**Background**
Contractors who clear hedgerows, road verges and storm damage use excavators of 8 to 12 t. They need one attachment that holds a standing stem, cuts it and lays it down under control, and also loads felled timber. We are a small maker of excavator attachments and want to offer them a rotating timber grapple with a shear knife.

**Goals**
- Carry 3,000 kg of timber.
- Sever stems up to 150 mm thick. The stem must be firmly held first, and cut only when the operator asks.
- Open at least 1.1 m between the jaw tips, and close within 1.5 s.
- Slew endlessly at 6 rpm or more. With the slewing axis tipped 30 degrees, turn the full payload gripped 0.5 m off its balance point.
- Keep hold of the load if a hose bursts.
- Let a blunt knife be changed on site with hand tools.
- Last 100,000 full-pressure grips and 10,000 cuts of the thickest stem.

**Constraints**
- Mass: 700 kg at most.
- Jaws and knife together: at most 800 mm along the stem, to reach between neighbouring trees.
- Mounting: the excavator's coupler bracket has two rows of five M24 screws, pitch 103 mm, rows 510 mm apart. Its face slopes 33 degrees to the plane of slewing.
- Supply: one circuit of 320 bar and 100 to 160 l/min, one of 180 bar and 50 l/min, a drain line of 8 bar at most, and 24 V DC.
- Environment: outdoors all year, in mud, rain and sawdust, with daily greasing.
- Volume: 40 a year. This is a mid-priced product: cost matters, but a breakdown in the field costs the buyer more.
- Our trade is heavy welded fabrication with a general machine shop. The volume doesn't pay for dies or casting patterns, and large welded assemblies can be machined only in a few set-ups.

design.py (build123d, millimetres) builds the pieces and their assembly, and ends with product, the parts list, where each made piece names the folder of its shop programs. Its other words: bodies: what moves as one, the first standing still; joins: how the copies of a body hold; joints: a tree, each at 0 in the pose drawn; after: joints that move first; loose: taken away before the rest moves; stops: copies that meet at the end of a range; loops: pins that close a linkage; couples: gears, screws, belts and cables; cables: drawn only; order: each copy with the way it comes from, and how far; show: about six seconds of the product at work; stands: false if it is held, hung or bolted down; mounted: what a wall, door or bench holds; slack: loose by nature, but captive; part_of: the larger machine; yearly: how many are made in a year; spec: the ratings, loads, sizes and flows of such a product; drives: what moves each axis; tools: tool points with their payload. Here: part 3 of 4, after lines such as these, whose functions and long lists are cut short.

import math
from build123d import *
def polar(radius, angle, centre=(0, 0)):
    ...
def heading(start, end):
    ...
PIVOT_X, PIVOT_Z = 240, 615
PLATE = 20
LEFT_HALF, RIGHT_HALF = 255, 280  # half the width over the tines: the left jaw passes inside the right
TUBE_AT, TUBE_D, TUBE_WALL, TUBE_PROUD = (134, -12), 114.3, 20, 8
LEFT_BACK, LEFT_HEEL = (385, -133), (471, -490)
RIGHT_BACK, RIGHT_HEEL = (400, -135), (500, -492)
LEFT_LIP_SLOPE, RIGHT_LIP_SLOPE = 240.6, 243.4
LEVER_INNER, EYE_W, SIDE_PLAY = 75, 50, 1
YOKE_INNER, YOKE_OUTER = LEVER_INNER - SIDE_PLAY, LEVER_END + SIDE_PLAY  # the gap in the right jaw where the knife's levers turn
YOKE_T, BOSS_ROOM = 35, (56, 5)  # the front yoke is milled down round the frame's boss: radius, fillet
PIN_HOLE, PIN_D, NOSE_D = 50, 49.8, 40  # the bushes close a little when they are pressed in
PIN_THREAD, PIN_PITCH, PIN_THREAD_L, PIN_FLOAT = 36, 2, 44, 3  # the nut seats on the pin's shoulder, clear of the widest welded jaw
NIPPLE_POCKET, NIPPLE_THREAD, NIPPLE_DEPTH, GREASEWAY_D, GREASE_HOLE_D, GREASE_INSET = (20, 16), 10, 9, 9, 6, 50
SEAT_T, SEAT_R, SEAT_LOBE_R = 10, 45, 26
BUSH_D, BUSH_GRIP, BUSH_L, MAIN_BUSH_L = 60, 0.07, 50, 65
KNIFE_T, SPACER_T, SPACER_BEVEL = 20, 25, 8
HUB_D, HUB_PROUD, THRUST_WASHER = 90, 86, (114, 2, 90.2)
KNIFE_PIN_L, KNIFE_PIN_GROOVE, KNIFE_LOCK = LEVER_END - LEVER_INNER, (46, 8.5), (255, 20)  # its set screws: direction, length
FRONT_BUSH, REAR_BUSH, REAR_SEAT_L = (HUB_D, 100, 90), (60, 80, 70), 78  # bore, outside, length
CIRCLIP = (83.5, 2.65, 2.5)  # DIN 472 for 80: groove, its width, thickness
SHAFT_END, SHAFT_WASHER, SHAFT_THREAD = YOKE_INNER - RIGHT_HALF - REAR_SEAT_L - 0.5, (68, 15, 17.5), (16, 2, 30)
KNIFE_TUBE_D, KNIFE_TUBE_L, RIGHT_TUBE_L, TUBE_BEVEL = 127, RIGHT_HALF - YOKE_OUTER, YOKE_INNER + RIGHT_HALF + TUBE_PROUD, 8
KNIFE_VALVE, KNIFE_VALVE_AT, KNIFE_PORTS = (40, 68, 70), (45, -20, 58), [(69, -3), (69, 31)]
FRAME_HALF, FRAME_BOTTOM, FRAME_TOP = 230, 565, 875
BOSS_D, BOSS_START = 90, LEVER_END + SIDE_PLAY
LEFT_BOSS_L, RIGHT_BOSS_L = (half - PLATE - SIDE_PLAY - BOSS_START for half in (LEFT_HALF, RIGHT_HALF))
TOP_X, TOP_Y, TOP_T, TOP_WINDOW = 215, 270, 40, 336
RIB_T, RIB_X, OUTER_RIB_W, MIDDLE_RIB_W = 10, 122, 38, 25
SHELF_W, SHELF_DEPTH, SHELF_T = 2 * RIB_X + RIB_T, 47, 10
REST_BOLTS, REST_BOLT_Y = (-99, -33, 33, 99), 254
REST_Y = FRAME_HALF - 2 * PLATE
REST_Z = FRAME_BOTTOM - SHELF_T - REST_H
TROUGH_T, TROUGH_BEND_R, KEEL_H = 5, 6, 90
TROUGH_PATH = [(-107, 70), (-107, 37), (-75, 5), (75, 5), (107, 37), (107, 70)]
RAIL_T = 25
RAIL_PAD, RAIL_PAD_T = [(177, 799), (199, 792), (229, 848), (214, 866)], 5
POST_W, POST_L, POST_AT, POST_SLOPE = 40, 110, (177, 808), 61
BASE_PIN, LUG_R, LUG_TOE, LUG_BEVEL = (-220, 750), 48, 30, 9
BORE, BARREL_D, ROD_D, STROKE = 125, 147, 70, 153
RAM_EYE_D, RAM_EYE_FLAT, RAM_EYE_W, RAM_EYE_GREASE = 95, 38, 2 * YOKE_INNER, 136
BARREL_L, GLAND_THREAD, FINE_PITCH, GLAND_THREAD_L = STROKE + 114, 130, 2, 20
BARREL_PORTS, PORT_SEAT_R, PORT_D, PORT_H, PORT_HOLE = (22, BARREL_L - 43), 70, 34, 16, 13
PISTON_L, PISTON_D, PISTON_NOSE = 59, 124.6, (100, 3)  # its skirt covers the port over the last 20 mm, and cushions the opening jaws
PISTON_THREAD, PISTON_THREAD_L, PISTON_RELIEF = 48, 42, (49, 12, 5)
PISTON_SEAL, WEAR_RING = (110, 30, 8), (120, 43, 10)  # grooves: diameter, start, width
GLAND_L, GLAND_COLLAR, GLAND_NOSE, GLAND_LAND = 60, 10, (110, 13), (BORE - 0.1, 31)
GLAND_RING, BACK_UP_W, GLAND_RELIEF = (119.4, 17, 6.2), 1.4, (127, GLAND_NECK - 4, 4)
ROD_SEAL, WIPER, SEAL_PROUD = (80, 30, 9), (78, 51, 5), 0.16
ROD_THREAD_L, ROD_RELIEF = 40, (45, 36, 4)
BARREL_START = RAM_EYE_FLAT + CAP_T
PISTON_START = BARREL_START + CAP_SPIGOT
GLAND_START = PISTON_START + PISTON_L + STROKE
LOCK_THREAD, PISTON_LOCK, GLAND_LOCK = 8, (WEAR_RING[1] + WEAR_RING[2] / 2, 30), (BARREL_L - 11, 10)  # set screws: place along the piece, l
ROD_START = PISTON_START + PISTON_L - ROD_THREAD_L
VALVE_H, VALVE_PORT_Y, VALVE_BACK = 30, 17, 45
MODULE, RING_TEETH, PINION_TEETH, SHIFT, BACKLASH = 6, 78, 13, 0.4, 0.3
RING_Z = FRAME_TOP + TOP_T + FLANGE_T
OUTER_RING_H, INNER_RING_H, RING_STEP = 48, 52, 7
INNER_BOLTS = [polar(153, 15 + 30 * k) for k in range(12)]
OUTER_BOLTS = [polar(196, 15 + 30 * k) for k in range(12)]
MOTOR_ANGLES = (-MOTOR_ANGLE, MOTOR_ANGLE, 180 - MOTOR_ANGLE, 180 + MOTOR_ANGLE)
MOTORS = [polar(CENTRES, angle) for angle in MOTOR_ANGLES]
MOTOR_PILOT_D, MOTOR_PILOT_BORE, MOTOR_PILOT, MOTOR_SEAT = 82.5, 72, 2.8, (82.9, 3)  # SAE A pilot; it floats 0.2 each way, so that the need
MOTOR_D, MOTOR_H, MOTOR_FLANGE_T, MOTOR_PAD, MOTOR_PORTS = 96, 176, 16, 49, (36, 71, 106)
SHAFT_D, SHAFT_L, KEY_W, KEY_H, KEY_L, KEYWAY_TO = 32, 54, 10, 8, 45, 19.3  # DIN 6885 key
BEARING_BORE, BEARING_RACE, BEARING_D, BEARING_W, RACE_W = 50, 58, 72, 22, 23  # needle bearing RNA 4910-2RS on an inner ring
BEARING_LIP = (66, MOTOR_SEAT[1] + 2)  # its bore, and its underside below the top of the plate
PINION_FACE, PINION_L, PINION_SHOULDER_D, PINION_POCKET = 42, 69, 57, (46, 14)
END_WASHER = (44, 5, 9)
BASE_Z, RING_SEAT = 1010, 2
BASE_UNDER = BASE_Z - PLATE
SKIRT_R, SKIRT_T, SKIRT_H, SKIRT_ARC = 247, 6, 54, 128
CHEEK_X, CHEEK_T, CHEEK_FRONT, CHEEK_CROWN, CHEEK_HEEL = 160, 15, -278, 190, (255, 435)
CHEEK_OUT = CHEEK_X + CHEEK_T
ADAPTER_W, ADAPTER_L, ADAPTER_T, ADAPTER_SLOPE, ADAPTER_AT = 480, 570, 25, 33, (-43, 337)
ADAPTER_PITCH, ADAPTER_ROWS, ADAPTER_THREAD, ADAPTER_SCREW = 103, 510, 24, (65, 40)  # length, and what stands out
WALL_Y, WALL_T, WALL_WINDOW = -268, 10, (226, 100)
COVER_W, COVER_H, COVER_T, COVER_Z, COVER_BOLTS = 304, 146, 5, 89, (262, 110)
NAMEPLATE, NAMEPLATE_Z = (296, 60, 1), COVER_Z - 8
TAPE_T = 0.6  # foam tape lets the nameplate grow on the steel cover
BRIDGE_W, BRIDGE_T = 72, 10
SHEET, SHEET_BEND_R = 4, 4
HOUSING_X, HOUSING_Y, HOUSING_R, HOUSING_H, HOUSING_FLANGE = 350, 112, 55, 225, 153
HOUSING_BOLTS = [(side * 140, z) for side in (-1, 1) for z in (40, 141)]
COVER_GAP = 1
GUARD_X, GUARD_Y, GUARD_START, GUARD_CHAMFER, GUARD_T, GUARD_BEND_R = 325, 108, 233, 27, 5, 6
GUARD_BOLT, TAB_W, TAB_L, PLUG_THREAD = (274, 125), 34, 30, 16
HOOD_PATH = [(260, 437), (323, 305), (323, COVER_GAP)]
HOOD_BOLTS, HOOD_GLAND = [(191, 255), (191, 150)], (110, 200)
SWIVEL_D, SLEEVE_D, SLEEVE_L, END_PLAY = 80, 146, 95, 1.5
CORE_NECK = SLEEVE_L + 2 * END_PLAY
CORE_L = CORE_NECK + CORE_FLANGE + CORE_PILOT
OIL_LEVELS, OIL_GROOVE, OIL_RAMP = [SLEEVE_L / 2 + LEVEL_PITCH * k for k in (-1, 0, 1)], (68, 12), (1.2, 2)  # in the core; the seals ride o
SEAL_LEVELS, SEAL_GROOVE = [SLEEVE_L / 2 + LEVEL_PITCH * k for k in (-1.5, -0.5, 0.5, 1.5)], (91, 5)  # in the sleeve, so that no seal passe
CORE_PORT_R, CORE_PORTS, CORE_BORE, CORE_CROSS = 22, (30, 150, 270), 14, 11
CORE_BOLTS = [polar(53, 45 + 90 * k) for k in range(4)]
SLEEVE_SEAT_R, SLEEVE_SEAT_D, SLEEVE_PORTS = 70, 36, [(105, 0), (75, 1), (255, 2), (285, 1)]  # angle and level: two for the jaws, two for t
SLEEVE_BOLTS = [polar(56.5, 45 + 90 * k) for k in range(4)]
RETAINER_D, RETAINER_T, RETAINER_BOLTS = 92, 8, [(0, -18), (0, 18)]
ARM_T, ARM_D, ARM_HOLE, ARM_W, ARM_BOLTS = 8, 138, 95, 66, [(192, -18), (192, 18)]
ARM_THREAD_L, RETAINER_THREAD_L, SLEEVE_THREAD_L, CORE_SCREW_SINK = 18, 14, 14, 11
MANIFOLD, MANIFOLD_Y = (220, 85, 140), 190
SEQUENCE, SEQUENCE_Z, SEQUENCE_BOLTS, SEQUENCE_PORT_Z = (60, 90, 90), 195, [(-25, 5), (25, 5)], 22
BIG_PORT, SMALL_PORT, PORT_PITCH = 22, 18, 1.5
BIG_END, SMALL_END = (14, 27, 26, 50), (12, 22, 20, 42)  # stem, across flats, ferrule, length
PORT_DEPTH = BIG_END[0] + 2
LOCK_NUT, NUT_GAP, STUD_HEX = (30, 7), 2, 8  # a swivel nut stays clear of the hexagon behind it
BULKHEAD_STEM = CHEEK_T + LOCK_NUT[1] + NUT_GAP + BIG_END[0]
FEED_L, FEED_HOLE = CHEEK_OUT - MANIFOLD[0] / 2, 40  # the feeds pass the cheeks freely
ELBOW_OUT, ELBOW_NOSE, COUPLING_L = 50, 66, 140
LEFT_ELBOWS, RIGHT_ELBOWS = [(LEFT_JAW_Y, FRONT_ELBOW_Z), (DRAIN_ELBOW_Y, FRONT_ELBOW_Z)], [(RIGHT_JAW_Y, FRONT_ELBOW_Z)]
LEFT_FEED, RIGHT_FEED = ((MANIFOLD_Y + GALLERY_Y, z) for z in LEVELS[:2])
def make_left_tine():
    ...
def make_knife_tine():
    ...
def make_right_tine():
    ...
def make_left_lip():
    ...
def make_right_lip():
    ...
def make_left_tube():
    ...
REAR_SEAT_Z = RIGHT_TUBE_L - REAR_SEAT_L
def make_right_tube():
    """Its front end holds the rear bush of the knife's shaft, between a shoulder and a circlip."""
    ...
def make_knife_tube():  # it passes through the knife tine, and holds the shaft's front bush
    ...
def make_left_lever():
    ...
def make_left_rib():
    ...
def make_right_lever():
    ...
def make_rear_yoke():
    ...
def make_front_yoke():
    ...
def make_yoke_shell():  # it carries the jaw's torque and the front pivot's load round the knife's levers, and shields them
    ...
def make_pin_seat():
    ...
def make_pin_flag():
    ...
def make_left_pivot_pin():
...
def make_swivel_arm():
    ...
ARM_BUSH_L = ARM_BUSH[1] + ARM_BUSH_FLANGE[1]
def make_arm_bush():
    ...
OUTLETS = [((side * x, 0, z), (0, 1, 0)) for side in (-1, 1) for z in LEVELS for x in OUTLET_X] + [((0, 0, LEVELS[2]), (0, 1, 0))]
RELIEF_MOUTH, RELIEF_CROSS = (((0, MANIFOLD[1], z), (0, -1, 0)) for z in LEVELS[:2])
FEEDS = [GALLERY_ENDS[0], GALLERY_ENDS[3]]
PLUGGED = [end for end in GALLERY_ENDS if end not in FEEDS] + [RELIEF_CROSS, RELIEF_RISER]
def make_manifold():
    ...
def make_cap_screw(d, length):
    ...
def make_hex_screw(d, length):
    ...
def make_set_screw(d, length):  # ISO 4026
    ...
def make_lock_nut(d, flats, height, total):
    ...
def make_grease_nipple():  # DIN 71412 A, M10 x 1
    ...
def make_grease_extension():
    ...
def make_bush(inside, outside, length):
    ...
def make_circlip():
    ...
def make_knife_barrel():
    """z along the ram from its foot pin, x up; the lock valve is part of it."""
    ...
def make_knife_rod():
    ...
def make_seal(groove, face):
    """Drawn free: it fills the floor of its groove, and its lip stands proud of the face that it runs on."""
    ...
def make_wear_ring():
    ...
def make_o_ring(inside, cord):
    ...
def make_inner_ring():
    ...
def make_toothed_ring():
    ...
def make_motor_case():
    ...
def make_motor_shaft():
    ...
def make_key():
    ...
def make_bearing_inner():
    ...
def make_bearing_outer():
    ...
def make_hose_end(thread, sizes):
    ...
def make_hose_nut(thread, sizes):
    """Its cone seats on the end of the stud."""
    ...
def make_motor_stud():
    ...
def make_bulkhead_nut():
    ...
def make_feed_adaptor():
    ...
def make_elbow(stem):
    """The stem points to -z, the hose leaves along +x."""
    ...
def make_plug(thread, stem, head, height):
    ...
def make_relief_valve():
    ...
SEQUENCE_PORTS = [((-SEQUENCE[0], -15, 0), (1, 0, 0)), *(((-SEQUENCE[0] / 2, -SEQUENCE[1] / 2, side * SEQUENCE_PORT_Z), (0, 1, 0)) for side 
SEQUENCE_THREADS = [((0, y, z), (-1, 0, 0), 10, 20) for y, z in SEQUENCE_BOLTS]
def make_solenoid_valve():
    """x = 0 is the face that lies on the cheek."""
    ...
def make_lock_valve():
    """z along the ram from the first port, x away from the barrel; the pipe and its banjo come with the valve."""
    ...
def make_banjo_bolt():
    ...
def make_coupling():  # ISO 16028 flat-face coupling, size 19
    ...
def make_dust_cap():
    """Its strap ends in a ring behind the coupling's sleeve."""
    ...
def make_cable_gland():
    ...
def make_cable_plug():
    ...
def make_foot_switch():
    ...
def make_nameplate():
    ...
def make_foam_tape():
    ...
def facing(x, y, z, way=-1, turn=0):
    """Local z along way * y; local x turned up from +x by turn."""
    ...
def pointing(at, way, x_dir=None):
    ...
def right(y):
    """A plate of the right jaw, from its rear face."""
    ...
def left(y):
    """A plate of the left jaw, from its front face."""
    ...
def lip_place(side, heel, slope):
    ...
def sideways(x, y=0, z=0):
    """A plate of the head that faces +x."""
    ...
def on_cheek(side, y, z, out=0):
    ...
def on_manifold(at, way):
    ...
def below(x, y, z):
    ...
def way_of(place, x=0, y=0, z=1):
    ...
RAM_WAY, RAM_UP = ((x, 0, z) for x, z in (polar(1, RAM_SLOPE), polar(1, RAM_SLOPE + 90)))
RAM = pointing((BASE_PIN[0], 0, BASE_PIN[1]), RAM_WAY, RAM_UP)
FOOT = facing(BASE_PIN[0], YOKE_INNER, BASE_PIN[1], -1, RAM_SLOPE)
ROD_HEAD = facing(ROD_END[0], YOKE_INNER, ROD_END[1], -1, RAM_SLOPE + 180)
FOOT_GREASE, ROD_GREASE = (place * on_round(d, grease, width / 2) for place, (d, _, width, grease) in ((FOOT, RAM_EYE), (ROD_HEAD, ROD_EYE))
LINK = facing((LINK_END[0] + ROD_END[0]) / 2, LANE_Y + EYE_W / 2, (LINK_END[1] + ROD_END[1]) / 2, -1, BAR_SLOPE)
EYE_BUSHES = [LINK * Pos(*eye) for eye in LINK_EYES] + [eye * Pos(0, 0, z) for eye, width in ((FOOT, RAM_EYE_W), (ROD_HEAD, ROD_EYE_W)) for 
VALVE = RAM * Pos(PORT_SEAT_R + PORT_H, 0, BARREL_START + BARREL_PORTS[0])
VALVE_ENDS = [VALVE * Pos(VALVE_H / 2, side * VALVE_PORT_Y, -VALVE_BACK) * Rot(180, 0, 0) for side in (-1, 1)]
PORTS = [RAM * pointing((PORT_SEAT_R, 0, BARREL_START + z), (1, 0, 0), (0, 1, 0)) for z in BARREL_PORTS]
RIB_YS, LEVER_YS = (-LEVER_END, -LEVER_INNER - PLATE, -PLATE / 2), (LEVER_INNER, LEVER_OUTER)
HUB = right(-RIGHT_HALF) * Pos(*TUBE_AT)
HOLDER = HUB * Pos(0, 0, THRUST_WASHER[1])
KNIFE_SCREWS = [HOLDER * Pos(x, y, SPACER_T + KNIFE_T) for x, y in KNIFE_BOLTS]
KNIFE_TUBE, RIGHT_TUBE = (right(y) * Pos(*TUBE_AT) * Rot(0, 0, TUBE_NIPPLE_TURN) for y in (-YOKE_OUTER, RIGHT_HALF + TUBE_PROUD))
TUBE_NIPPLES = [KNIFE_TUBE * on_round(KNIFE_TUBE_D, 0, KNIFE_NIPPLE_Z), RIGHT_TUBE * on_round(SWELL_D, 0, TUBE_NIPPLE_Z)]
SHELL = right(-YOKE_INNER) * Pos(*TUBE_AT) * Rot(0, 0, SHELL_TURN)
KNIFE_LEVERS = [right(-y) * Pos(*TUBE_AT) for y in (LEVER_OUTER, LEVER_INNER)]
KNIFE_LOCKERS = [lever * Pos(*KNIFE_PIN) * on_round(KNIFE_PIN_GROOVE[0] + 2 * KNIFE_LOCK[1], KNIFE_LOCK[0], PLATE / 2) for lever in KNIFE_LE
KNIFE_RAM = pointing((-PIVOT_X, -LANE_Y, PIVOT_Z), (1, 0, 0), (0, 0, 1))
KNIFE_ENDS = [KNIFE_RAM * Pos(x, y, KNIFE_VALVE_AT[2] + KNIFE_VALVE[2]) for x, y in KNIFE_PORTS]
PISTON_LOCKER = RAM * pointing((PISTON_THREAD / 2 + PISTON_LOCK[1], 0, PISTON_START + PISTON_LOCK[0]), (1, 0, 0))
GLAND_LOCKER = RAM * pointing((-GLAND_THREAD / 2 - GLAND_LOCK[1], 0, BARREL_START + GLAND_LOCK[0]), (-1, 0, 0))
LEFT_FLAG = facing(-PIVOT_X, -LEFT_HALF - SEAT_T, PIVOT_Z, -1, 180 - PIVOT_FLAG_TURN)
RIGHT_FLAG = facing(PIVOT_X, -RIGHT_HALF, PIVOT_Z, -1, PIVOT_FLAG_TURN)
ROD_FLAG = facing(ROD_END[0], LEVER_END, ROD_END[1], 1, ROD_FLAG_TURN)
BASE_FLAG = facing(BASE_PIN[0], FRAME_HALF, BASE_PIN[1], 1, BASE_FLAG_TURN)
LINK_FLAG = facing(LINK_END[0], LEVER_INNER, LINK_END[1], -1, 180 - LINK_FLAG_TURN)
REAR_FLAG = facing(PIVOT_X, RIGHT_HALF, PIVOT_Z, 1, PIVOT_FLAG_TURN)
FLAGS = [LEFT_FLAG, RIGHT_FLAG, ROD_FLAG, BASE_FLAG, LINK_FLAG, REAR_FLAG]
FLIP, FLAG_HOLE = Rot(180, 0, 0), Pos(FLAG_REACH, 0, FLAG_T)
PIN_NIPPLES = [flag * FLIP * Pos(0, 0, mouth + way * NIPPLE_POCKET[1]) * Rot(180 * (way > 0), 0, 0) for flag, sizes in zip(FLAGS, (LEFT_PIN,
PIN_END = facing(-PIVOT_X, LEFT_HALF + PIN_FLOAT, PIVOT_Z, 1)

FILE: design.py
BOSS_ENDS = [facing(side * PIVOT_X, way * (BOSS_START + length), PIVOT_Z, -way, 90) for side, length in ((-1, LEFT_BOSS_L), (1, RIGHT_BOSS_L)) for way in (-1, 1)]
FRONT_REAR = [Rot(0, 0, 180), Rot(0, 0, 0)]
RIGHT_LEFT = [Rot(0, 0, 0), Rot(0, 0, 180)]
REST_SCREWS = [(x, side * REST_BOLT_Y) for side in (-1, 1) for x in REST_BOLTS]
ADAPTER = Pos(0, ADAPTER_AT[0], BASE_Z + ADAPTER_AT[1]) * Rot(ADAPTER_SLOPE, 0, 0)
CROWN = (CHEEK_CROWN, under_adapter(CHEEK_CROWN))
BRIDGE = Pos(0, CROWN[0], BASE_Z + CROWN[1]) * Rot(heading(CROWN, CHEEK_HEEL), 0, 0) * Pos(0, BRIDGE_W / 2 + 8, -BRIDGE_T - 3)
MOTOR_PLACES = [Pos(x, y, BASE_Z) * Rot(0, 0, 180 * (x < 0)) for x, y in MOTORS]
RATIO = RING_TEETH // PINION_TEETH
SHAFTS = [Pos(x, y, BASE_Z) * Rot(0, 0, (RATIO + 1) * angle + 180 + 180 / PINION_TEETH) for (x, y), angle in zip(MOTORS, MOTOR_ANGLES)]
PINION_Z = -MOTOR_PILOT - PINION_L
MOTOR_ENDS = [place * pointing((-MOTOR_PAD, 0, z), (-1, 0, 0), (0, 0, 1)) for place in MOTOR_PLACES for z in MOTOR_PORTS]
MANIFOLD_ENDS = [on_manifold(*outlet) for outlet in OUTLETS]
CORE_Z = FRAME_TOP - END_PLAY
CORE_ELBOWS = [pointing((*polar(CORE_PORT_R, angle), CORE_Z + CORE_L), (0, 0, 1), (*polar(1, turn), 0)) for angle, turn in zip(CORE_PORTS, (-65, -103, -90))]
SLEEVE_ELBOWS = [pointing((*polar(SLEEVE_SEAT_R, angle), FRAME_TOP + OIL_LEVELS[level]), (*polar(1, angle), 0), (0, 0, -1)) for angle, level in SLEEVE_PORTS]
FEED_ELBOWS = [on_cheek(-1, *LEFT_FEED), on_cheek(1, *RIGHT_FEED)]
BULKHEADS = [on_cheek(side, *spot) for side, spots in ((-1, LEFT_ELBOWS), (1, RIGHT_ELBOWS)) for spot in spots]
BULKHEAD_NUTS = [place * Pos(0, 0, -CHEEK_T) * FLIP for place in BULKHEADS]
HOSE_NUTS = [place * Pos(0, 0, LOCK_NUT[1] + NUT_GAP) for place in BULKHEAD_NUTS]
MOTOR_NUTS = [place * Pos(0, 0, STUD_HEX + NUT_GAP) for place in MOTOR_ENDS]
SOLENOID = Pos(CHEEK_X, 0, BASE_Z + SEQUENCE_Z)
SEQUENCE_ENDS = [SOLENOID * pointing(at, tuple(-v for v in way)) for at, way in SEQUENCE_PORTS]
CABLE_GLAND = pointing((HOOD_GLAND[0], HOOD_PATH[-1][0] + SHEET / 2, BASE_Z + HOOD_GLAND[1]), (0, 1, 0))
PARK_Y = 186
COUPLINGS = [pointing(at, way, (0, -1, 0)) for at, way in (((283.3, -216, 732.1), (24, -4, -7)), ((483, -220, 415), (0, 0, -1)), *(((x, PARK_Y, 715), (0, 0, -1)) for x in (-50, 0, 50)))]
CABLE_PLUGS = [pointing(at, (0, 0, -1)) for at in ((472, -28, 405), (515, 133, 620))]
FOOT_SWITCH = Pos(263, 0, 797) * Rot(0, 0, 25) * Rot(0, 14, 0) * Rot(32, 0, 0)
SPARE_KNIFE = Pos(-171, -561, KNIFE_T) * Rot(0, 0, -40) * FLIP

if __name__ == "__main__":
    knife = make_knife()
    copies = lambda piece, places: [place * piece for place in places]
    assembly = Compound(children=[
        Pos(0, 0, BASE_UNDER) * make_base_plate(),  # Base plate-1
        sideways(-CHEEK_OUT) * make_left_cheek(),  # Left cheek-1
        sideways(CHEEK_X) * make_right_cheek(),  # Right cheek-1
        facing(0, WALL_Y + WALL_T, BASE_Z) * make_front_wall(),  # Front wall-1
        BRIDGE * make_bridge(),  # Bridge-1
        ADAPTER * make_adapter_plate(),  # Adapter plate-1
        *copies(make_cap_screw(ADAPTER_THREAD, ADAPTER_SCREW[0]), [ADAPTER * Pos(*ADAPTER_HOLES[k], ADAPTER_T + ADAPTER_SCREW[1]) for k in (0, 4, 5, 9)]),  # Adapter screw

        *copies(make_skirt(), [half * Pos(0, 0, BASE_UNDER - SKIRT_H) * Rot(0, 0, 90 - SKIRT_ARC / 2) for half in FRONT_REAR]),  # Skirt
        facing(0, WALL_Y, BASE_Z) * make_front_cover(),  # Front cover-1
        facing(0, WALL_Y - COVER_T, BASE_Z + NAMEPLATE_Z) * make_foam_tape(),  # Foam tape-1
        facing(0, WALL_Y - COVER_T - TAPE_T, BASE_Z + NAMEPLATE_Z) * make_nameplate(),  # Nameplate-1
        *copies(washer(20, 2, 10.5), [facing(x, WALL_Y - COVER_T, BASE_Z + z) for x, z in COVER_HOLES]),  # Cover washer
        *copies(make_hex_screw(10, 20), [facing(x, WALL_Y - COVER_T - 2, BASE_Z + z) for x, z in COVER_HOLES]),  # Cover screw
        *copies(make_housing_wall(), [half * Pos(0, 0, BASE_Z + COVER_GAP) for half in RIGHT_LEFT]),  # Housing wall
        *copies(make_housing_lid(), [half * Pos(0, 0, BASE_Z + COVER_GAP + HOUSING_H) for half in RIGHT_LEFT]),  # Housing lid
        *copies(make_hex_screw(10, 20), [on_cheek(side, *spot, SHEET) for side in (1, -1) for spot in HOUSING_BOLTS]),  # Housing screw
        *copies(make_hood_side(), [sideways(CHEEK_OUT), sideways(-CHEEK_OUT - SHEET)]),  # Hood side
        sideways(-CHEEK_OUT) * make_hood_back(),  # Hood back-1
        *copies(make_hex_screw(10, 20), [on_cheek(side, *spot, SHEET) for side in (1, -1) for spot in HOOD_BOLTS]),  # Hood screw
        CABLE_GLAND * make_cable_gland(),  # Cable gland-1
        *copies(make_guard_wall(), [half * Pos(0, 0, BASE_UNDER - SKIRT_H) for half in RIGHT_LEFT]),  # Guard wall
        *copies(make_guard_floor(), [half * Pos(0, 0, BASE_UNDER - SKIRT_H - SHEET) for half in RIGHT_LEFT]),  # Guard floor
        *copies(make_guard_tab(), [Pos(x, math.copysign(GUARD_Y, y), BASE_UNDER - GUARD_T) * Rot(0, 0, 180 * (y < 0)) for x, y in GUARD_BOLTS]),  # Guard tab
        *copies(make_hex_screw(10, 20), [below(x, y, BASE_UNDER - GUARD_T) for x, y in GUARD_BOLTS]),  # Guard screw
        *copies(make_plug(PLUG_THREAD, 6, 22, 26), [half * pointing((GUARD_X, 0, BASE_UNDER - SKIRT_H / 2), (1, 0, 0)) for half in RIGHT_LEFT]),  # Grease plug
        *copies(make_motor_case(), MOTOR_PLACES),  # Motor case
        *copies(make_motor_shaft(), SHAFTS),  # Motor shaft
        *copies(make_cap_screw(12, 35), [Pos(x, y, BASE_Z + MOTOR_FLANGE_T) for x, y in motor_bolts()]),  # Motor screw
        *copies(make_key(), [place * Pos(0, 0, -MOTOR_PILOT - SHAFT_L / 2) for place in SHAFTS]),  # Key
        *copies(make_bearing_outer(), [place * Pos(0, 0, -BEARING_LIP[1] - BEARING_W) for place in SHAFTS]),  # Bearing outer ring
        *copies(make_bearing_inner(), [place * Pos(0, 0, PINION_Z + PINION_NECK) for place in SHAFTS]),  # Bearing inner ring
        *copies(make_pinion(), [place * Pos(0, 0, PINION_Z) for place in SHAFTS]),  # Pinion
        *copies(make_end_washer(), [place * Pos(0, 0, PINION_Z + PINION_POCKET[1]) * FLIP for place in SHAFTS]),  # End washer
        *copies(make_cap_screw(8, 25), [place * Pos(0, 0, PINION_Z + PINION_POCKET[1] - END_WASHER[1]) * FLIP for place in SHAFTS]),  # Pinion screw
        Pos(0, 0, RING_Z + RING_STEP) * make_inner_ring(),  # Inner ring-1
        Pos(0, 0, RING_Z) * make_toothed_ring(),  # Toothed ring-1
        *copies(make_cap_screw(16, 70), [below(x, y, RING_Z + RING_STEP) for x, y in INNER_BOLTS]),  # Inner ring screw
        *copies(make_cap_screw(16, 80), [below(x, y, FRAME_TOP) for x, y in OUTER_BOLTS]),  # Outer ring screw
        Pos(0, 0, CORE_Z) * make_swivel_core(),  # Swivel core-1
        *copies(make_cap_screw(10, 25), [below(x, y, CORE_Z + CORE_NECK + CORE_SCREW_SINK) for x, y in CORE_BOLTS]),  # Core screw
        *copies(make_seal(SEAL_GROOVE, SWIVEL_D - 0.1), [Pos(0, 0, FRAME_TOP + z - SEAL_GROOVE[1] / 2) for z in SEAL_LEVELS]),  # Swivel seal
        Pos(0, 0, FRAME_TOP) * make_swivel_sleeve(),  # Swivel sleeve-1
        below(0, 0, CORE_Z) * make_swivel_retainer(),  # Swivel retainer-1
        *copies(make_cap_screw(8, 20), [below(x, y, CORE_Z - RETAINER_T) for x, y in RETAINER_BOLTS]),  # Retainer screw
        Pos(0, 0, FRAME_TOP - ARM_T) * make_swivel_arm(),  # Swivel arm-1
        *copies(make_cap_screw(8, 20), [below(x, y, FRAME_TOP - ARM_T) for x, y in SLEEVE_BOLTS]),  # Sleeve screw
        *copies(make_arm_bush(), [below(x, y, FRAME_TOP) for x, y in ARM_BOLTS]),  # Arm bush
        *copies(make_hex_screw(10, 25), [below(x, y, FRAME_TOP - ARM_BUSH_L) for x, y in ARM_BOLTS]),  # Arm screw
        *copies(make_elbow(BIG_END[0]), CORE_ELBOWS + SLEEVE_ELBOWS + FEED_ELBOWS),  # Swivel elbow
        Pos(0, MANIFOLD_Y, BASE_Z) * make_manifold(),  # Manifold-1
        *copies(make_cap_screw(10, 40), [below(x, y, BASE_UNDER) for x, y in MANIFOLD_FEET]),  # Manifold screw
        SOLENOID * make_solenoid_valve(),  # Solenoid valve-1
        *copies(make_cap_screw(10, 30), [on_cheek(1, *spot) for spot in SEQUENCE_HOLES]),  # Valve screw
        on_manifold(*RELIEF_MOUTH) * make_relief_valve(),  # Relief valve-1
        *copies(make_plug(SMALL_PORT, 10, 23, 5), [on_manifold(*port) for port in PLUGGED]),  # Gallery plug
        *copies(make_feed_adaptor(), [on_manifold(*port) for port in FEEDS]),  # Feed adaptor
        *copies(make_hose_end(SMALL_PORT, SMALL_END), MANIFOLD_ENDS + KNIFE_ENDS),  # Small hose end
        *copies(make_motor_stud(), MOTOR_ENDS),  # Motor stud
        *copies(make_hose_nut(SMALL_PORT, SMALL_END), MOTOR_NUTS),  # Small hose nut
        *copies(make_elbow(BULKHEAD_STEM), BULKHEADS),  # Bulkhead elbow
        *copies(make_bulkhead_nut(), BULKHEAD_NUTS),  # Bulkhead nut
        *copies(make_hose_nut(BIG_PORT, BIG_END), HOSE_NUTS),  # Hose nut
        Pos(0, 0, FRAME_TOP) * make_top_plate(),  # Top plate-1
        Pos(0, 0, FRAME_TOP + TOP_T) * make_ring_flange(),  # Ring flange-1
        facing(0, PLATE - FRAME_HALF, 0) * make_front_plate(),  # Front plate-1
        facing(0, FRAME_HALF, 0) * make_rear_plate(),  # Rear plate-1
        *copies(make_ram_lug(), [facing(BASE_PIN[0], y, BASE_PIN[1]) for y in (-LEVER_INNER, LEVER_INNER + PLATE)]),  # Ram lug
        *copies(make_left_boss(), BOSS_ENDS[:2]),  # Left boss
        BOSS_ENDS[2] * make_knife_boss(),  # Knife boss-1
        BOSS_ENDS[3] * make_right_boss(),  # Right boss-1
        *copies(make_bush(PIN_HOLE, BUSH_D, MAIN_BUSH_L), BOSS_ENDS),  # Pivot bush
        *copies(make_shelf(), [half * Pos(0, 0, FRAME_BOTTOM) for half in FRONT_REAR]),  # Shelf
        *copies(make_outer_rib(), [half * sideways(x - RIB_T / 2, FRAME_HALF + OUTER_RIB_W / 2, FRAME_TOP - RIB_H / 2 - BASE_Z) for half in FRONT_REAR for x in (-RIB_X, RIB_X)]),  # Outer rib
        *copies(make_middle_rib(), [half * sideways(-RIB_T / 2, FRAME_HALF + MIDDLE_RIB_W / 2, FRAME_TOP - RIB_H / 2 - BASE_Z) for half in FRONT_REAR]),  # Middle rib
        *copies(make_rail_post(), [facing(side * POST_AT[0], -FRAME_HALF - POST_W / 2, POST_AT[1], -1, side * POST_SLOPE) for side in (1, -1)]),  # Rail post
        *copies(make_wedge_rail(), [facing(0, -TOP_Y, 0), facing(0, -TOP_Y - RAIL_T, 0, 1, 180)]),  # Wedge rail
        *copies(make_rail_pad(), [facing(0, -TOP_Y - RAIL_T, 0), facing(0, -TOP_Y - RAIL_T - RAIL_PAD_T, 0, 1, 180)]),  # Rail pad
        *copies(make_rest_flange(), [half * Pos(0, 0, FRAME_BOTTOM - SHELF_T) for half in FRONT_REAR]),  # Rest flange
        *copies(make_rest_end(), [half * facing(0, REST_Y + PLATE, REST_Z) for half in FRONT_REAR]),  # Rest end
        facing(0, REST_Y, REST_Z) * make_rest_trough(),  # Rest trough-1
        sideways(-PLATE / 2, 0, REST_Z + TROUGH_PATH[2][1] + (TROUGH_T + KEEL_H) / 2 - BASE_Z) * make_rest_keel(),  # Rest keel-1
        *copies(make_cap_screw(12, 45), [below(x, y, FRAME_BOTTOM - SHELF_T) for x, y in REST_SCREWS]),  # Rest screw
        *copies(washer(24, 2.5, 13), [Pos(x, y, FRAME_BOTTOM + SHELF_T) for x, y in REST_SCREWS]),  # Rest washer
        *copies(make_lock_nut(12, 18, 10.8, 14.4), [Pos(x, y, FRAME_BOTTOM + SHELF_T + 2.5) for x, y in REST_SCREWS]),  # Rest nut
        *copies(make_left_tine(), [left(-LEFT_HALF), left(LEFT_HALF - PLATE)]),  # Left tine
        left(-LEFT_HALF - TUBE_PROUD) * Pos(*TUBE_AT) * make_left_tube(),  # Left tube-1
        *copies(make_left_rib(), [left(y) for y in RIB_YS]),  # Left rib
        *copies(make_left_lever(), [left(y) for y in LEVER_YS]),  # Left lever
        lip_place(-1, LEFT_HEEL, LEFT_LIP_SLOPE) * make_left_lip(),  # Left lip-1
        LEFT_FLAG * Pos(0, 0, -SEAT_T) * make_pin_seat(),  # Pin seat-1
        right(PLATE - RIGHT_HALF) * make_knife_tine(),  # Knife tine-1
        right(RIGHT_HALF) * make_right_tine(),  # Right tine-1
        RIGHT_TUBE * make_right_tube(),  # Right tube-1
        KNIFE_TUBE * make_knife_tube(),  # Knife tube-1
        right(-YOKE_OUTER) * make_front_yoke(),  # Front yoke-1
        right(YOKE_T - YOKE_INNER) * make_rear_yoke(),  # Rear yoke-1
        SHELL * make_yoke_shell(),  # Yoke shell-1
        *copies(make_right_lever(), [right(y + PLATE) for y in LEVER_YS]),  # Right lever
        lip_place(1, RIGHT_HEEL, RIGHT_LIP_SLOPE) * make_right_lip(),  # Right lip-1
        KNIFE_TUBE * Pos(0, 0, KNIFE_TUBE_L - FRONT_BUSH[2]) * make_bush(*FRONT_BUSH),  # Front bush-1
        RIGHT_TUBE * Pos(0, 0, REAR_SEAT_Z) * make_bush(*REAR_BUSH),  # Rear bush-1
        RIGHT_TUBE * Pos(0, 0, REAR_SEAT_Z + REAR_BUSH[2] + CIRCLIP[1] - CIRCLIP[2]) * make_circlip(),  # Circlip-1
        HUB * make_knife_hub(),  # Knife hub-1
        HUB * washer(*THRUST_WASHER),  # Thrust washer-1
        HUB * Pos(0, 0, SHAFT_END) * FLIP * make_shaft_washer(),  # Shaft washer-1
        HUB * Pos(0, 0, SHAFT_END - SHAFT_WASHER[1]) * FLIP * make_cap_screw(16, 40),  # Shaft screw-1
        HOLDER * make_knife_spacer(),  # Knife spacer-1
        HOLDER * Pos(0, 0, SPACER_T) * make_knife_stop(),  # Knife stop-1
        HOLDER * Pos(0, 0, SPACER_T) * knife,  # Knife-1
        SPARE_KNIFE * knife,  # Knife-2
        *copies(make_cap_screw(16, SPACER_T + KNIFE_T), KNIFE_SCREWS),  # Knife screw
        *copies(make_knife_lever(), KNIFE_LEVERS),  # Knife lever
        right(-LEVER_INNER) * make_knife_pin(),  # Knife pin-1
        *copies(make_set_screw(LOCK_THREAD, KNIFE_LOCK[1]), KNIFE_LOCKERS),  # Lever set screw
        KNIFE_RAM * make_knife_barrel(),  # Knife barrel-1
        KNIFE_RAM * make_knife_rod(),  # Knife rod-1
        LEFT_FLAG * FLIP * make_left_pivot_pin(),  # Left pivot pin-1
        RIGHT_FLAG * FLIP * make_right_pivot_pin(),  # Right pivot pin-1
        REAR_FLAG * FLIP * make_rear_pivot_pin(),  # Rear pivot pin-1
        ROD_FLAG * FLIP * make_lever_pin(),  # Lever pin-1
        BASE_FLAG * FLIP * make_base_pin(),  # Base pin-1
        LINK_FLAG * FLIP * make_link_pin(),  # Link pin-1
        *copies(make_pin_flag(), FLAGS),  # Pin flag
        LEFT_FLAG * FLAG_HOLE * make_hex_screw(12, 40),  # Long flag screw-1
        *copies(make_hex_screw(12, 25), [place * FLAG_HOLE for place in FLAGS[1:]]),  # Flag screw
        PIN_END * washer(66, 5, 37),  # Pin washer-1
        PIN_END * Pos(0, 0, 5) * make_lock_nut(PIN_THREAD, 55, 28, 36),  # Pin nut-1
        LINK * make_link_bar(),  # Link bar-1
        FOOT * make_ram_eye(),  # Ram eye-1
        ROD_HEAD * make_rod_eye(),  # Rod eye-1
        *copies(make_bush(PIN_HOLE, BUSH_D, BUSH_L), EYE_BUSHES),  # Eye bush
        *copies(make_grease_nipple(), [*PIN_NIPPLES, ROD_GREASE, *TUBE_NIPPLES, Pos(0, 0, BASE_UNDER) * pointing(RACE_NIPPLE, RACE_OUT)]),  # Grease nipple
        FOOT_GREASE * make_grease_extension(),  # Grease extension-1
        RAM * Pos(0, 0, RAM_EYE_FLAT) * make_barrel_cap(),  # Barrel cap-1
        RAM * Pos(0, 0, BARREL_START) * make_barrel(),  # Barrel-1
        *copies(make_port_boss(), PORTS),  # Port boss
        RAM * Pos(0, 0, GLAND_START) * make_gland(),  # Gland-1
        RAM * Pos(0, 0, GLAND_START + GLAND_RING[1] + (GLAND_RING[2] - BACK_UP_W) / 2) * make_o_ring(118.7, 3.5),  # Gland O-ring-1
        RAM * Pos(0, 0, GLAND_START + GLAND_RING[1] + GLAND_RING[2] - BACK_UP_W) * washer(BORE, BACK_UP_W, GLAND_RING[0]),  # Back-up ring-1
        RAM * Pos(0, 0, GLAND_START + ROD_SEAL[1]) * make_seal(ROD_SEAL, ROD_D - 0.1),  # Rod seal-1
        RAM * Pos(0, 0, GLAND_START + WIPER[1]) * make_seal(WIPER, ROD_D - 0.1),  # Wiper-1
        RAM * Pos(0, 0, ROD_START) * make_rod(),  # Rod-1
        RAM * Pos(0, 0, PISTON_START) * make_piston(),  # Piston-1
        RAM * Pos(0, 0, PISTON_START + PISTON_SEAL[1]) * make_seal(PISTON_SEAL, BORE),  # Piston seal-1
        RAM * Pos(0, 0, PISTON_START + WEAR_RING[1]) * make_wear_ring(),  # Wear ring-1
        PISTON_LOCKER * make_set_screw(LOCK_THREAD, PISTON_LOCK[1]),  # Piston set screw-1
        GLAND_LOCKER * make_set_screw(LOCK_THREAD, GLAND_LOCK[1]),  # Gland set screw-1
        VALVE * make_lock_valve(),  # Lock valve-1
        *copies(make_banjo_bolt(), [port * Pos(0, 0, PORT_H + VALVE_H) for port in PORTS]),  # Banjo bolt
        *copies(make_hose_end(BIG_PORT, BIG_END), VALVE_ENDS + SEQUENCE_ENDS),  # Big hose end
        *copies(make_coupling(), COUPLINGS),  # Coupling
        *copies(make_dust_cap(), [place * Pos(0, 0, COUPLING_L - 8) for place in COUPLINGS]),  # Dust cap
        CABLE_PLUGS[0] * make_cable_plug(),  # Supply plug-1
        CABLE_PLUGS[1] * make_cable_plug(),  # Coupling plug-1
        FOOT_SWITCH * make_foot_switch(),  # Foot switch-1
    ])


# ================================================================ product


def named(piece, *numbers):
    return [f"{piece}-{k}" for k in numbers]


def every(piece, count):
    return named(piece, *range(1, count + 1))


def made(material, finish, *names, **more):
    return {name: {"folder": name.lower().replace(" ", "_"), "material": material, "finish": finish, **more} for name in names}


def thread(male, d, pitch, start, end):
    return {"male": male, "d": d, "pitch": pitch, "from": list(start), "to": list(end)}


def stem(d, length, pitch=PORT_PITCH, under=0):
    return thread(True, d, pitch, (0, 0, -under), (0, 0, -under - length))


def bought(name, finish, material, grams, *threads):
    return {"bought": name, "finish": finish, "material": material, "grams": grams, **({"threads": list(threads)} if threads else {})}


def fitting(name, grams, *threads):
    return bought(name, "zinc steel", "steel", grams, *threads)


def seal(name, grams, material="rubber NBR"):
    return bought(name, "black rubber", material, grams)


def welds(piece, *others):
    return [[piece, other, "weld"] for other in others]


def put(copies, way, travel, **more):
    return {"put": [copies] if isinstance(copies, str) else copies, "from": [round(v, 4) for v in way], "travel": travel, **more}


def led(copies, *moves):
    """Its way in has a corner: the moves are counted from its place outward."""
    return {"put": [copies] if isinstance(copies, str) else copies, "path": [list(move) for move in moves]}


def group(name, first, *steps):
    return {"group": name, "steps": [{"put": [first] if isinstance(first, str) else first}, *steps]}


def screwed(piece, places, travel, first=1):
    """Each copy comes in along its own axis; those that come the same way share a step."""
    steps = {}
    for k, place in enumerate(places, first):
        steps.setdefault(tuple(way_of(place)), []).append(f"{piece}-{k}")
    return [put(copies, way, travel) for way, copies in steps.items()]


GREEN, S355, S235, WEAR = "#0d8a2b paint", "structural steel S355", "mild steel S235", "wear steel 450 HB"
ABOVE, BELOW, FRONT, REAR, RIGHT, LEFT = (0, 0, 1), (0, 0, -1), (0, -1, 0), (0, 1, 0), (1, 0, 0), (-1, 0, 0)
RAM_BACK = tuple(-v for v in RAM_WAY)
SLEWING_RING = "four-point ball slewing ring, sealed, outer teeth m6 z78 induction-hardened to 55 HRC, 475 x 274 x 59"
MOTOR = "orbital hydraulic motor 250 cm3, 180 bar, 650 Nm, 32 mm keyed shaft"
KNIFE_CYLINDER = "double-acting hydraulic cylinder 90/50 x 85, 350 bar, with lock valve, a flow regulator of 50 l/min at the cap port, and dry-running eyes of 50"

LOCKED = "with thread lock patch DIN 267-27"  # for screws whose grip is too short to keep their preload

# Screws are grade 10.9; those without a patch are set with liquid thread-locker. Those of the knife are 12.9, at 330 Nm, and clamp bare faces; at the ram's stall each carries 52 kN of the 75 that it may.
PIECES = {
    **made(S355, GREEN, "Base plate", "Left cheek", "Right cheek", "Front wall", "Bridge", "Top plate", "Ring flange", "Front plate", "Rear plate", "Left boss", "Right boss", "Knife boss", "Shelf", "Outer rib", "Middle rib", "Rail post", "Wedge rail", "Rail pad", "Rest flange", "Rest end", "Rest keel"),
    **made(S355, GREEN, "Left tube", "Right tube", "Knife tube", "Left rib", "Pin seat", "Pin flag", "Knife spacer", "Knife stop", "Ram eye", "Rod eye", "Barrel cap", "Port boss", "Swivel arm"),
    **made(S235, GREEN, "Skirt", "Front cover", "Housing wall", "Housing lid", "Hood side", "Hood back", "Guard wall", "Guard floor", "Guard tab", "Rest trough"),
    **made(WEAR, GREEN, "Left tine", "Knife tine", "Right tine", "Left lip", "Right lip"),
    **made(WEAR, GREEN, "Left lever", "Right lever", "Front yoke", "Rear yoke", "Yoke shell", "Ram lug"),
    **made(S355, "#8f8a96 paint", "Adapter plate"),
    **made(WEAR, "#dc0d0d paint", "Knife"),
    **made("alloy steel 42CrMo4", GREEN, "Left pivot pin", "Right pivot pin", "Rear pivot pin", "Lever pin", "Link pin", "Base pin", "Link bar", "Knife hub", "Knife lever"),
    **made("case-hardening steel 16MnCr5", "blackened steel", "Pinion"),
    **made(S355, "zinc steel", "End washer", "Shaft washer", "Arm bush"),
    **made("phosphor bronze", "bronze", "Swivel retainer"),
    **made("alloy steel 42CrMo4", "blackened steel", "Knife pin"),
    **made("alloy steel 42CrMo4", "chrome", "Swivel core"),
    **made("ductile iron", "blackened steel", "Swivel sleeve"),
    **made("aluminium 6061-T6", "aluminium", "Manifold"),
    **made(S355, GREEN, "Barrel", threads=[thread(False, GLAND_THREAD, FINE_PITCH, (0, 0, BARREL_L), (0, 0, BARREL_L - GLAND_THREAD_L))]),
    **made("ductile iron", "blackened steel", "Gland", threads=[thread(True, GLAND_THREAD, FINE_PITCH, (0, 0, GLAND_LAND[1]), (0, 0, GLAND_RELIEF[1]))]),
    **made("steel C45", "steel", "Piston", threads=[thread(False, PISTON_THREAD, FINE_PITCH, (0, 0, PISTON_L), (0, 0, PISTON_L - PISTON_THREAD_L))]),

    **made("steel C45", "chrome", "Rod", threads=[thread(True, PISTON_THREAD, FINE_PITCH, (0, 0, 0), (0, 0, ROD_RELIEF[1]))]),
    "Inner ring": bought(SLEWING_RING, "steel", "steel", 15000),
    "Toothed ring": bought(SLEWING_RING, "steel", "hardened steel", 23000, *[thread(False, 16, 2, (x, y, 0), (x, y, 30)) for x, y in OUTER_BOLTS]),
    "Motor case": bought(MOTOR, "black paint", "cast iron", 7700, *[thread(False, SMALL_PORT, PORT_PITCH, (-MOTOR_PAD, 0, z), (SMALL_END[0] + 2 - MOTOR_PAD, 0, z)) for z in MOTOR_PORTS]),
    "Motor shaft": bought(MOTOR, "steel", "steel", 800, thread(False, 8, 1.25, (0, 0, -MOTOR_PILOT - SHAFT_L), (0, 0, 22 - MOTOR_PILOT - SHAFT_L))),
    "Key": bought("parallel key DIN 6885 A 10x8x45", "steel", "steel", 27),
    "Bearing outer ring": bought("sealed needle roller bearing RNA 4910-2RS, 58 x 72 x 22, greased for life", "steel", "steel", 175),
    "Bearing inner ring": bought("hardened bearing inner ring IR 50 x 58 x 23", "steel", "hardened steel", 120),
    "Knife barrel": bought(KNIFE_CYLINDER, GREEN, "steel", 9200, *[thread(False, SMALL_PORT, PORT_PITCH, (x, y, top), (x, y, top - SMALL_END[0] - 2)) for x, y in KNIFE_PORTS for top in [KNIFE_VALVE_AT[2] + KNIFE_VALVE[2]]]),
    "Knife rod": bought(KNIFE_CYLINDER, "chrome", "steel", 8600),
    "Front bush": bought("bronze plain bush 90x100x90 with grease grooves", "bronze", "phosphor bronze", 1170),
    "Rear bush": bought("bronze plain bush 60x80x70 with grease grooves", "bronze", "phosphor bronze", 1350),
    "Thrust washer": bought("bronze thrust washer 90 x 114 x 2", "bronze", "phosphor bronze", 67),
    "Circlip": {**bought("circlip DIN 472 80x2.5", "blackened steel", "spring steel", 22), "flexible": True},
    "Pivot bush": bought("hardened steel plain bush 50x60x65 with grease grooves", "steel", "hardened steel", 430),
    "Eye bush": bought("hardened steel plain bush 50x60x50 with grease grooves", "steel", "hardened steel", 330),
    "Swivel seal": seal("rotary rod seal 80x91x4.8, 350 bar", 9, "TPU"),
    "Piston seal": seal("double-acting piston seal 125x110x8", 28, "TPU"),
    "Wear ring": seal("split wear ring 125x120x10", 12, "TPU"),
    "Rod seal": seal("rod seal 70x80x9", 12, "TPU"),
    "Wiper": seal("rod wiper 70x78x5", 5, "TPU"),
    "Gland O-ring": seal("O-ring 118.7x3.5 NBR 90", 5),
    "Back-up ring": seal("back-up ring 119.4x125x1.4, hard polyurethane", 2, "TPU"),
    "Lock valve": fitting("twin pilot-operated lock valve with shock reliefs at 350 bar, a flow regulator of 110 l/min out of the cap port, free inward, and banjo pipe", 2200, *[thread(False, BIG_PORT, PORT_PITCH, (VALVE_H / 2, y, -VALVE_BACK), (VALVE_H / 2, y, PORT_DEPTH - VALVE_BACK)) for y in (-VALVE_PORT_Y, VALVE_PORT_Y)]),
    "Banjo bolt": fitting("banjo bolt M22x1.5", 130, stem(BIG_PORT, BIG_END[0], under=VALVE_H)),
    "Solenoid valve": bought("sequence valve, air-vented, set to 200 bar, with a flow regulator of 110 l/min at its inlet, reverse checks and 2/2 solenoid 24 V DC 22 W with diode plug, 350 bar, 160 l/min", "black paint", "steel", 4200, *[thread(False, d, pitch, at, [a + depth * w for a, w in zip(at, way)]) for pitch, ports in ((PORT_PITCH, [(*port, BIG_PORT, PORT_DEPTH) for port in SEQUENCE_PORTS]), (1.5, SEQUENCE_THREADS)) for at, way, d, depth in ports]),
    "Relief valve": fitting("two-way relief cartridge 180 bar, 60 l/min", 180, stem(BIG_PORT, BIG_END[0])),
    "Gallery plug": fitting("screw plug DIN 908 M18x1.5 with seal", 30, stem(SMALL_PORT, 10)),
    "Grease plug": bought("screw plug M16x1.5", "blackened steel", "steel", 35, stem(PLUG_THREAD, 6)),
    "Small hose end": fitting("crimped hose end M18x1.5, 3/8 inch", 85, stem(SMALL_PORT, SMALL_END[0])),
    "Big hose end": fitting("crimped hose end M22x1.5, 1/2 inch", 160, stem(BIG_PORT, BIG_END[0])),
    "Hose nut": fitting("crimped hose end with swivel nut M22x1.5, 24 degree cone", 160, thread(False, BIG_PORT, PORT_PITCH, (0, 0, 0), (0, 0, BIG_END[0]))),
    "Small hose nut": fitting("crimped hose end with swivel nut M18x1.5, 24 degree cone", 85, thread(False, SMALL_PORT, PORT_PITCH, (0, 0, 0), (0, 0, SMALL_END[0]))),
    "Motor stud": fitting("straight stud adaptor ISO 8434-1 12L, M18x1.5, with face seal", 55, stem(SMALL_PORT, SMALL_END[0]), stem(SMALL_PORT, SMALL_END[0] + NUT_GAP, under=-STUD_HEX - NUT_GAP - SMALL_END[0])),
    "Bulkhead nut": fitting("bulkhead lock nut M22x1.5", 22, thread(False, BIG_PORT, PORT_PITCH, (0, 0, 0), (0, 0, LOCK_NUT[1]))),
    "Feed adaptor": fitting("extension adaptor M22x1.5 with face seal", 320, stem(BIG_PORT, BIG_END[0]), thread(False, BIG_PORT, PORT_PITCH, (0, 0, FEED_L), (0, 0, FEED_L - PORT_DEPTH))),
    "Swivel elbow": fitting("90 degree swivel-nut hose end on a stud M22x1.5", 260, stem(BIG_PORT, BIG_END[0])),
    "Bulkhead elbow": fitting("90 degree bulkhead hose elbow M22x1.5", 310, stem(BIG_PORT, BULKHEAD_STEM - CHEEK_T, under=CHEEK_T)),
    "Coupling": fitting("flat-face quick coupling ISO 16028 size 19 with hose end", 800),
    "Dust cap": bought("dust cap with strap for a size 19 coupling", "red plastic", "TPE", 14),
    "Supply plug": bought("two-pole vehicle plug 24 V with 3 A fuse", "black plastic", "PA6", 45),
    "Coupling plug": bought("sealed cable coupling 24 V 10 A, plug and socket", "black plastic", "PA6", 45),
    "Foot switch": bought("momentary foot switch 24 V DC 10 A, IP67", "#26282e plastic", "PA6", 520),
    "Cable gland": {"bought": "GLAND M16", "finish": "black plastic"},
    "Nameplate": bought("blank nameplate 296 x 60", "white plastic", "PVC", 25),
    "Foam tape": bought("double-sided closed-cell acrylic foam tape 0.6 mm, outdoor grade, cut to 296 x 60", "white plastic", "foam", 8),
    "Grease nipple": fitting("grease nipple DIN 71412 A M10x1", 7, stem(NIPPLE_THREAD, 6, 1)),
    "Grease extension": bought("angled grease nipple extension M10x1 with cap", GREEN, "steel", 150, stem(NIPPLE_THREAD, 6, 1)),
    "Adapter screw": bought("socket cap screw M24x65, grade 10.9", "blackened steel", "steel", 380, stem(ADAPTER_THREAD, ADAPTER_SCREW[0], 3)),
    "Pin nut": bought("self-locking nut M36x2", GREEN, "steel", 400, thread(False, PIN_THREAD, PIN_PITCH, (0, 0, 0), (0, 0, 36))),
    "Pin washer": bought("plain washer 37 x 66 x 5", GREEN, "steel", 92),
    **{name: {"bought": size} for name, size in {"Cover washer": "ISO7089 M10", "Cover screw": f"ISO4017 M10x20 {LOCKED}", "Housing screw": f"ISO4017 M10x20 {LOCKED}", "Hood screw": f"ISO4017 M10x20 {LOCKED}", "Arm screw": "ISO4017 M10x25", "Retainer screw": "ISO4762 M8x20", "Shaft screw": "ISO4762 M16x40", "Valve screw": "ISO4762 M10x30", "Lever set screw": "ISO4026 M8x20", "Piston set screw": "ISO4026 M8x30", "Gland set screw": "ISO4026 M8x10", "Motor screw": "ISO4762 M12x35", "Pinion screw": f"ISO4762 M8x25 {LOCKED}", "Sleeve screw": "ISO4762 M8x20", "Core screw": f"ISO4762 M10x25 {LOCKED}", "Manifold screw": "ISO4762 M10x40", "Inner ring screw": "ISO4762 M16x70", "Outer ring screw": "ISO4762 M16x80"}.items()},
    **{name: {"bought": size, "finish": GREEN, "material": "steel"} for name, size in {"Guard screw": f"ISO4017 M10x20 {LOCKED}", "Rest screw": "ISO4762 M12x45", "Rest washer": "ISO7089 M12", "Rest nut": "ISO7040 M12", "Knife screw": "ISO4762 M16x45", "Flag screw": f"ISO4017 M12x25 {LOCKED}", "Long flag screw": "ISO4017 M12x40"}.items()},
}

BODIES = {
    "head": ["Base plate-1"],
    "frame": ["Top plate-1", "Ring flange-1", "Front plate-1", "Rear plate-1", "Right boss-1", "Knife boss-1", "Toothed ring-1", "Swivel sleeve-1", "Swivel arm-1", "Rest trough-1", "Rest keel-1", "Base pin-1", "Pin flag-4", "Flag screw-3", *named("Swivel elbow", 4, 5, 6, 7)]
    + [copy for piece, count in {"Ram lug": 2, "Left boss": 2, "Pivot bush": 4, "Shelf": 2, "Outer rib": 4, "Middle rib": 2, "Rail post": 2, "Wedge rail": 2, "Rail pad": 2, "Rest flange": 2, "Rest end": 2, "Rest screw": 8, "Rest washer": 8, "Rest nut": 8, "Outer ring screw": 12, "Sleeve screw": 4, "Swivel seal": 4, "Arm bush": 2, "Arm screw": 2}.items() for copy in every(piece, count)],
    "right jaw": ["Knife tine-1", "Right tine-1", "Right tube-1", "Knife tube-1", "Front yoke-1", "Rear yoke-1", "Yoke shell-1", "Right lip-1", "Front bush-1", "Rear bush-1", "Circlip-1", "Right pivot pin-1", "Rear pivot pin-1", "Lever pin-1", *every("Right lever", 2), *named("Pin flag", 2, 3, 6), *named("Flag screw", 1, 2, 5), *named("Grease nipple", 3, 4, 6, 8, 9)],
    "knife": ["Knife hub-1", "Knife spacer-1", "Knife stop-1", "Knife-1", "Thrust washer-1", "Shaft washer-1", "Shaft screw-1", "Knife pin-1", *every("Knife screw", 8), *every("Knife lever", 2), *every("Lever set screw", 2)],
    "left jaw": ["Left tube-1", "Left lip-1", "Pin seat-1", "Left pivot pin-1", "Link pin-1", "Long flag screw-1", "Flag screw-4", "Pin washer-1", "Pin nut-1", *every("Left tine", 2), *every("Left rib", 3), *every("Left lever", 2), *named("Pin flag", 1, 5), *named("Grease nipple", 1, 2, 5)],
    "link": ["Link bar-1", *named("Eye bush", 1, 2)],
    "barrel": ["Barrel-1", "Barrel cap-1", "Ram eye-1", "Gland-1", "Gland set screw-1", "Gland O-ring-1", "Back-up ring-1", "Rod seal-1", "Wiper-1", "Lock valve-1", "Grease extension-1", *named("Eye bush", 3, 4), *every("Port boss", 2), *every("Banjo bolt", 2), *every("Big hose end", 2)],
    "rod": ["Rod-1", "Rod eye-1", "Piston-1", "Piston set screw-1", "Piston seal-1", "Wear ring-1", "Grease nipple-7", *named("Eye bush", 5, 6)],
    "knife barrel": ["Knife barrel-1", *named("Small hose end", 14, 15)],
    "knife rod": ["Knife rod-1"],
    **{f"pinion {k}": [f"{piece}-{k}" for piece in ("Pinion", "Motor shaft", "Key", "Bearing inner ring", "End washer", "Pinion screw")] for k in range(1, 5)},
    **{f"coupling {k}": [f"Coupling-{k}", f"Dust cap-{k}"] for k in range(1, 6)},
    "plug 1": ["Supply plug-1"],
    "plug 2": ["Coupling plug-1"],
    "switch": ["Foot switch-1"],
    "spare knife": ["Knife-2"],
}

PINS = ["Left pivot pin-1", "Right pivot pin-1", "Lever pin-1", "Base pin-1", "Link pin-1", "Rear pivot pin-1"]
BOSSES = ["Left boss-1", "Left boss-2", "Knife boss-1", "Right boss-1"]
# MAG welds, fillets of 8. The cross tubes have fillets of 10 on both faces of each tine, but only a sealing run between the link's levers.
# The left bosses are welded from inside the frame. Cap, rod, knife shaft and the ends of the right jaw's tubes are welded in their bevels, and dressed flush.
# The ram's lugs are welded through from both sides, and the right tube's swell in its bevel, each under a fillet.
# The yoke shell is welded in its bevels, outside and inside, with a wire as strong as its plate; the seams are dressed flush, and blended out round both horns.
# The toes of all three are ground, and the shell's scallops too; the toes of shell and swell are then peened (HFMI), before the paint.
JOINS = [
    *welds("Base plate-1", "Left cheek-1", "Right cheek-1", "Front wall-1", *every("Skirt", 2)),
    *[join for side in ("Left cheek-1", "Right cheek-1") for join in welds(side, "Front wall-1", "Bridge-1", "Adapter plate-1")],
    *[join for k in (1, 2) for join in welds(f"Guard wall-{k}", f"Guard floor-{k}", *named("Guard tab", 2 * k - 1, 2 * k)) + welds(f"Housing wall-{k}", f"Housing lid-{k}")],
    *welds("Hood back-1", *every("Hood side", 2)),
    *[["Foam tape-1", other, "glue"] for other in ("Front cover-1", "Nameplate-1")],  # by the tape's own acrylic adhesive, on degreased faces
    *welds("Top plate-1", "Ring flange-1", "Front plate-1", "Rear plate-1", *every("Ram lug", 2), *every("Wedge rail", 2), *every("Outer rib", 4), *every("Middle rib", 2)),
    *[join for k, plate in ((1, "Front plate-1"), (2, "Rear plate-1")) for join in welds(plate, *BOSSES[k - 1 :: 2], f"Shelf-{k}", f"Middle rib-{k}", *named("Outer rib", 2 * k - 1, 2 * k)) + welds(f"Shelf-{k}", f"Middle rib-{k}", *named("Outer rib", 2 * k - 1, 2 * k))],
    *[join for k in (1, 2) for join in welds(f"Rail post-{k}", "Front plate-1", f"Wedge rail-{k}") + welds(f"Rail pad-{k}", f"Wedge rail-{k}") + welds(f"Rest end-{k}", f"Rest flange-{k}", "Rest trough-1", "Rest keel-1")],
    *welds("Rest keel-1", "Rest trough-1"),
    *welds("Left tube-1", *every("Left rib", 3), *every("Left lever", 2), *every("Left tine", 2)),
    *welds("Left lip-1", *every("Left tine", 2)),
    *welds("Left tine-1", "Pin seat-1"),
    *welds("Right tube-1", "Rear yoke-1", *every("Right lever", 2), "Right tine-1"),
    *welds("Knife tube-1", "Front yoke-1", "Knife tine-1"),
    *welds("Yoke shell-1", "Front yoke-1", "Rear yoke-1"),
    *welds("Right lip-1", "Knife tine-1", "Right tine-1"),
    *welds("Knife spacer-1", "Knife hub-1", "Knife stop-1"),
    *[[pin, f"Pin flag-{k}", "weld"] for k, pin in enumerate(PINS, 1)],
    *welds("Barrel-1", "Barrel cap-1", *every("Port boss", 2)),
    *welds("Barrel cap-1", "Ram eye-1"),
    *welds("Rod-1", "Rod eye-1"),
    *[[f"Pivot bush-{k}", boss, "press"] for k, boss in enumerate(BOSSES, 1)],
    *[[bush, eye, "press"] for k, eye in ((1, "Link bar-1"), (3, "Ram eye-1"), (5, "Rod eye-1")) for bush in named("Eye bush", k, k + 1)],
    ["Front bush-1", "Knife tube-1", "press"],
    ["Rear bush-1", "Right tube-1", "press"],
    *[join for k in range(1, 5) for join in ([f"Bearing outer ring-{k}", "Base plate-1", "press"], [f"Bearing inner ring-{k}", f"Pinion-{k}", "press"])],
    ["Gland O-ring-1", "Gland-1", "press"],  # only stretched onto the floor of its groove
    *[[f"Dust cap-{k}", f"Coupling-{k}", "press"] for k in range(1, 6)],
]


def side_of(k):
    return (RIGHT, LEFT)[k - 1]


ORDER = [
    # Weldments
    group("head", "Base plate-1", put(every("Skirt", 2), BELOW, 60), put(["Left cheek-1", "Right cheek-1"], ABOVE, 60), put("Front wall-1", FRONT, 60), put("Bridge-1", ABOVE, 120), put("Adapter plate-1", ABOVE, 120)),
    group(
        "frame", "Top plate-1", put("Ring flange-1", ABOVE, 40), put(every("Ram lug", 2), BELOW, 60), put(["Front plate-1", "Rear plate-1"], BELOW, 60),
        *[step for k, way in ((1, FRONT), (2, REAR)) for step in (put(BOSSES[k - 1 :: 2], way, 120), put(f"Shelf-{k}", way, 60), put([f"Middle rib-{k}", *named("Outer rib", 2 * k - 1, 2 * k)], way, 80))],
        put(every("Rail post", 2), FRONT, 80), put(every("Wedge rail", 2), FRONT, 60), put(every("Rail pad", 2), FRONT, 20), put(named("Pivot bush", 1, 3), FRONT, 120), put(named("Pivot bush", 2, 4), REAR, 120),
    ),
    group("left jaw", "Left tube-1", put("Left rib-3", FRONT, 310), put("Left rib-2", FRONT, 220), put("Left lever-1", REAR, 220), put("Left rib-1", FRONT, 150), put("Left lever-2", REAR, 150), put("Left tine-1", FRONT, 60), put("Left tine-2", REAR, 60), put("Left lip-1", LEFT, 150), put("Pin seat-1", FRONT, 40)),
    group("knife side", "Knife tube-1", put("Knife tine-1", FRONT, 40), put("Front yoke-1", REAR, 40)),
    group(
        "right jaw", "Right tube-1", put("Rear yoke-1", FRONT, 40), put("Right lever-1", REAR, 240), put("Right lever-2", REAR, 170), put("Right tine-1", REAR, 60), put("Yoke shell-1", FRONT, 40), put("@knife side", FRONT, 80),
        put("Right lip-1", way_of(lip_place(1, RIGHT_HEEL, RIGHT_LIP_SLOPE), z=-1), 60), put("Rear bush-1", FRONT, 310), put("Circlip-1", FRONT, 240), put("Front bush-1", FRONT, 110), put(named("Grease nipple", 8, 9), way_of(TUBE_NIPPLES[0]), 30),
    ),
    group("holder", "Knife hub-1", put("Knife spacer-1", FRONT, 100), put("Knife stop-1", FRONT, 80), put("Thrust washer-1", REAR, 310)),
    group("log rest", "Rest trough-1", put("Rest keel-1", ABOVE, 100), put("Rest end-1", FRONT, 40), put("Rest end-2", REAR, 40), put(every("Rest flange", 2), ABOVE, 40)),
    *[group(f"pin {k}", pin, put(f"Pin flag-{k}", way_of(place), 80)) for k, (pin, place) in enumerate(zip(PINS, FLAGS), 1)],
    group("link", "Link bar-1", put(named("Eye bush", 1, 2), FRONT, 80)),
    *[group(f"guard {k}", f"Guard wall-{k}", put(f"Guard floor-{k}", BELOW, 30), put(named("Guard tab", 2 * k - 1, 2 * k), ABOVE, 30), put(f"Grease plug-{k}", side_of(k), 30)) for k in (1, 2)],
    *[group(f"housing {k}", f"Housing wall-{k}", put(f"Housing lid-{k}", ABOVE, 30)) for k in (1, 2)],
    group("hood", "Hood back-1", put("Hood side-1", RIGHT, 30), put("Hood side-2", LEFT, 30), put("Cable gland-1", REAR, 30)),
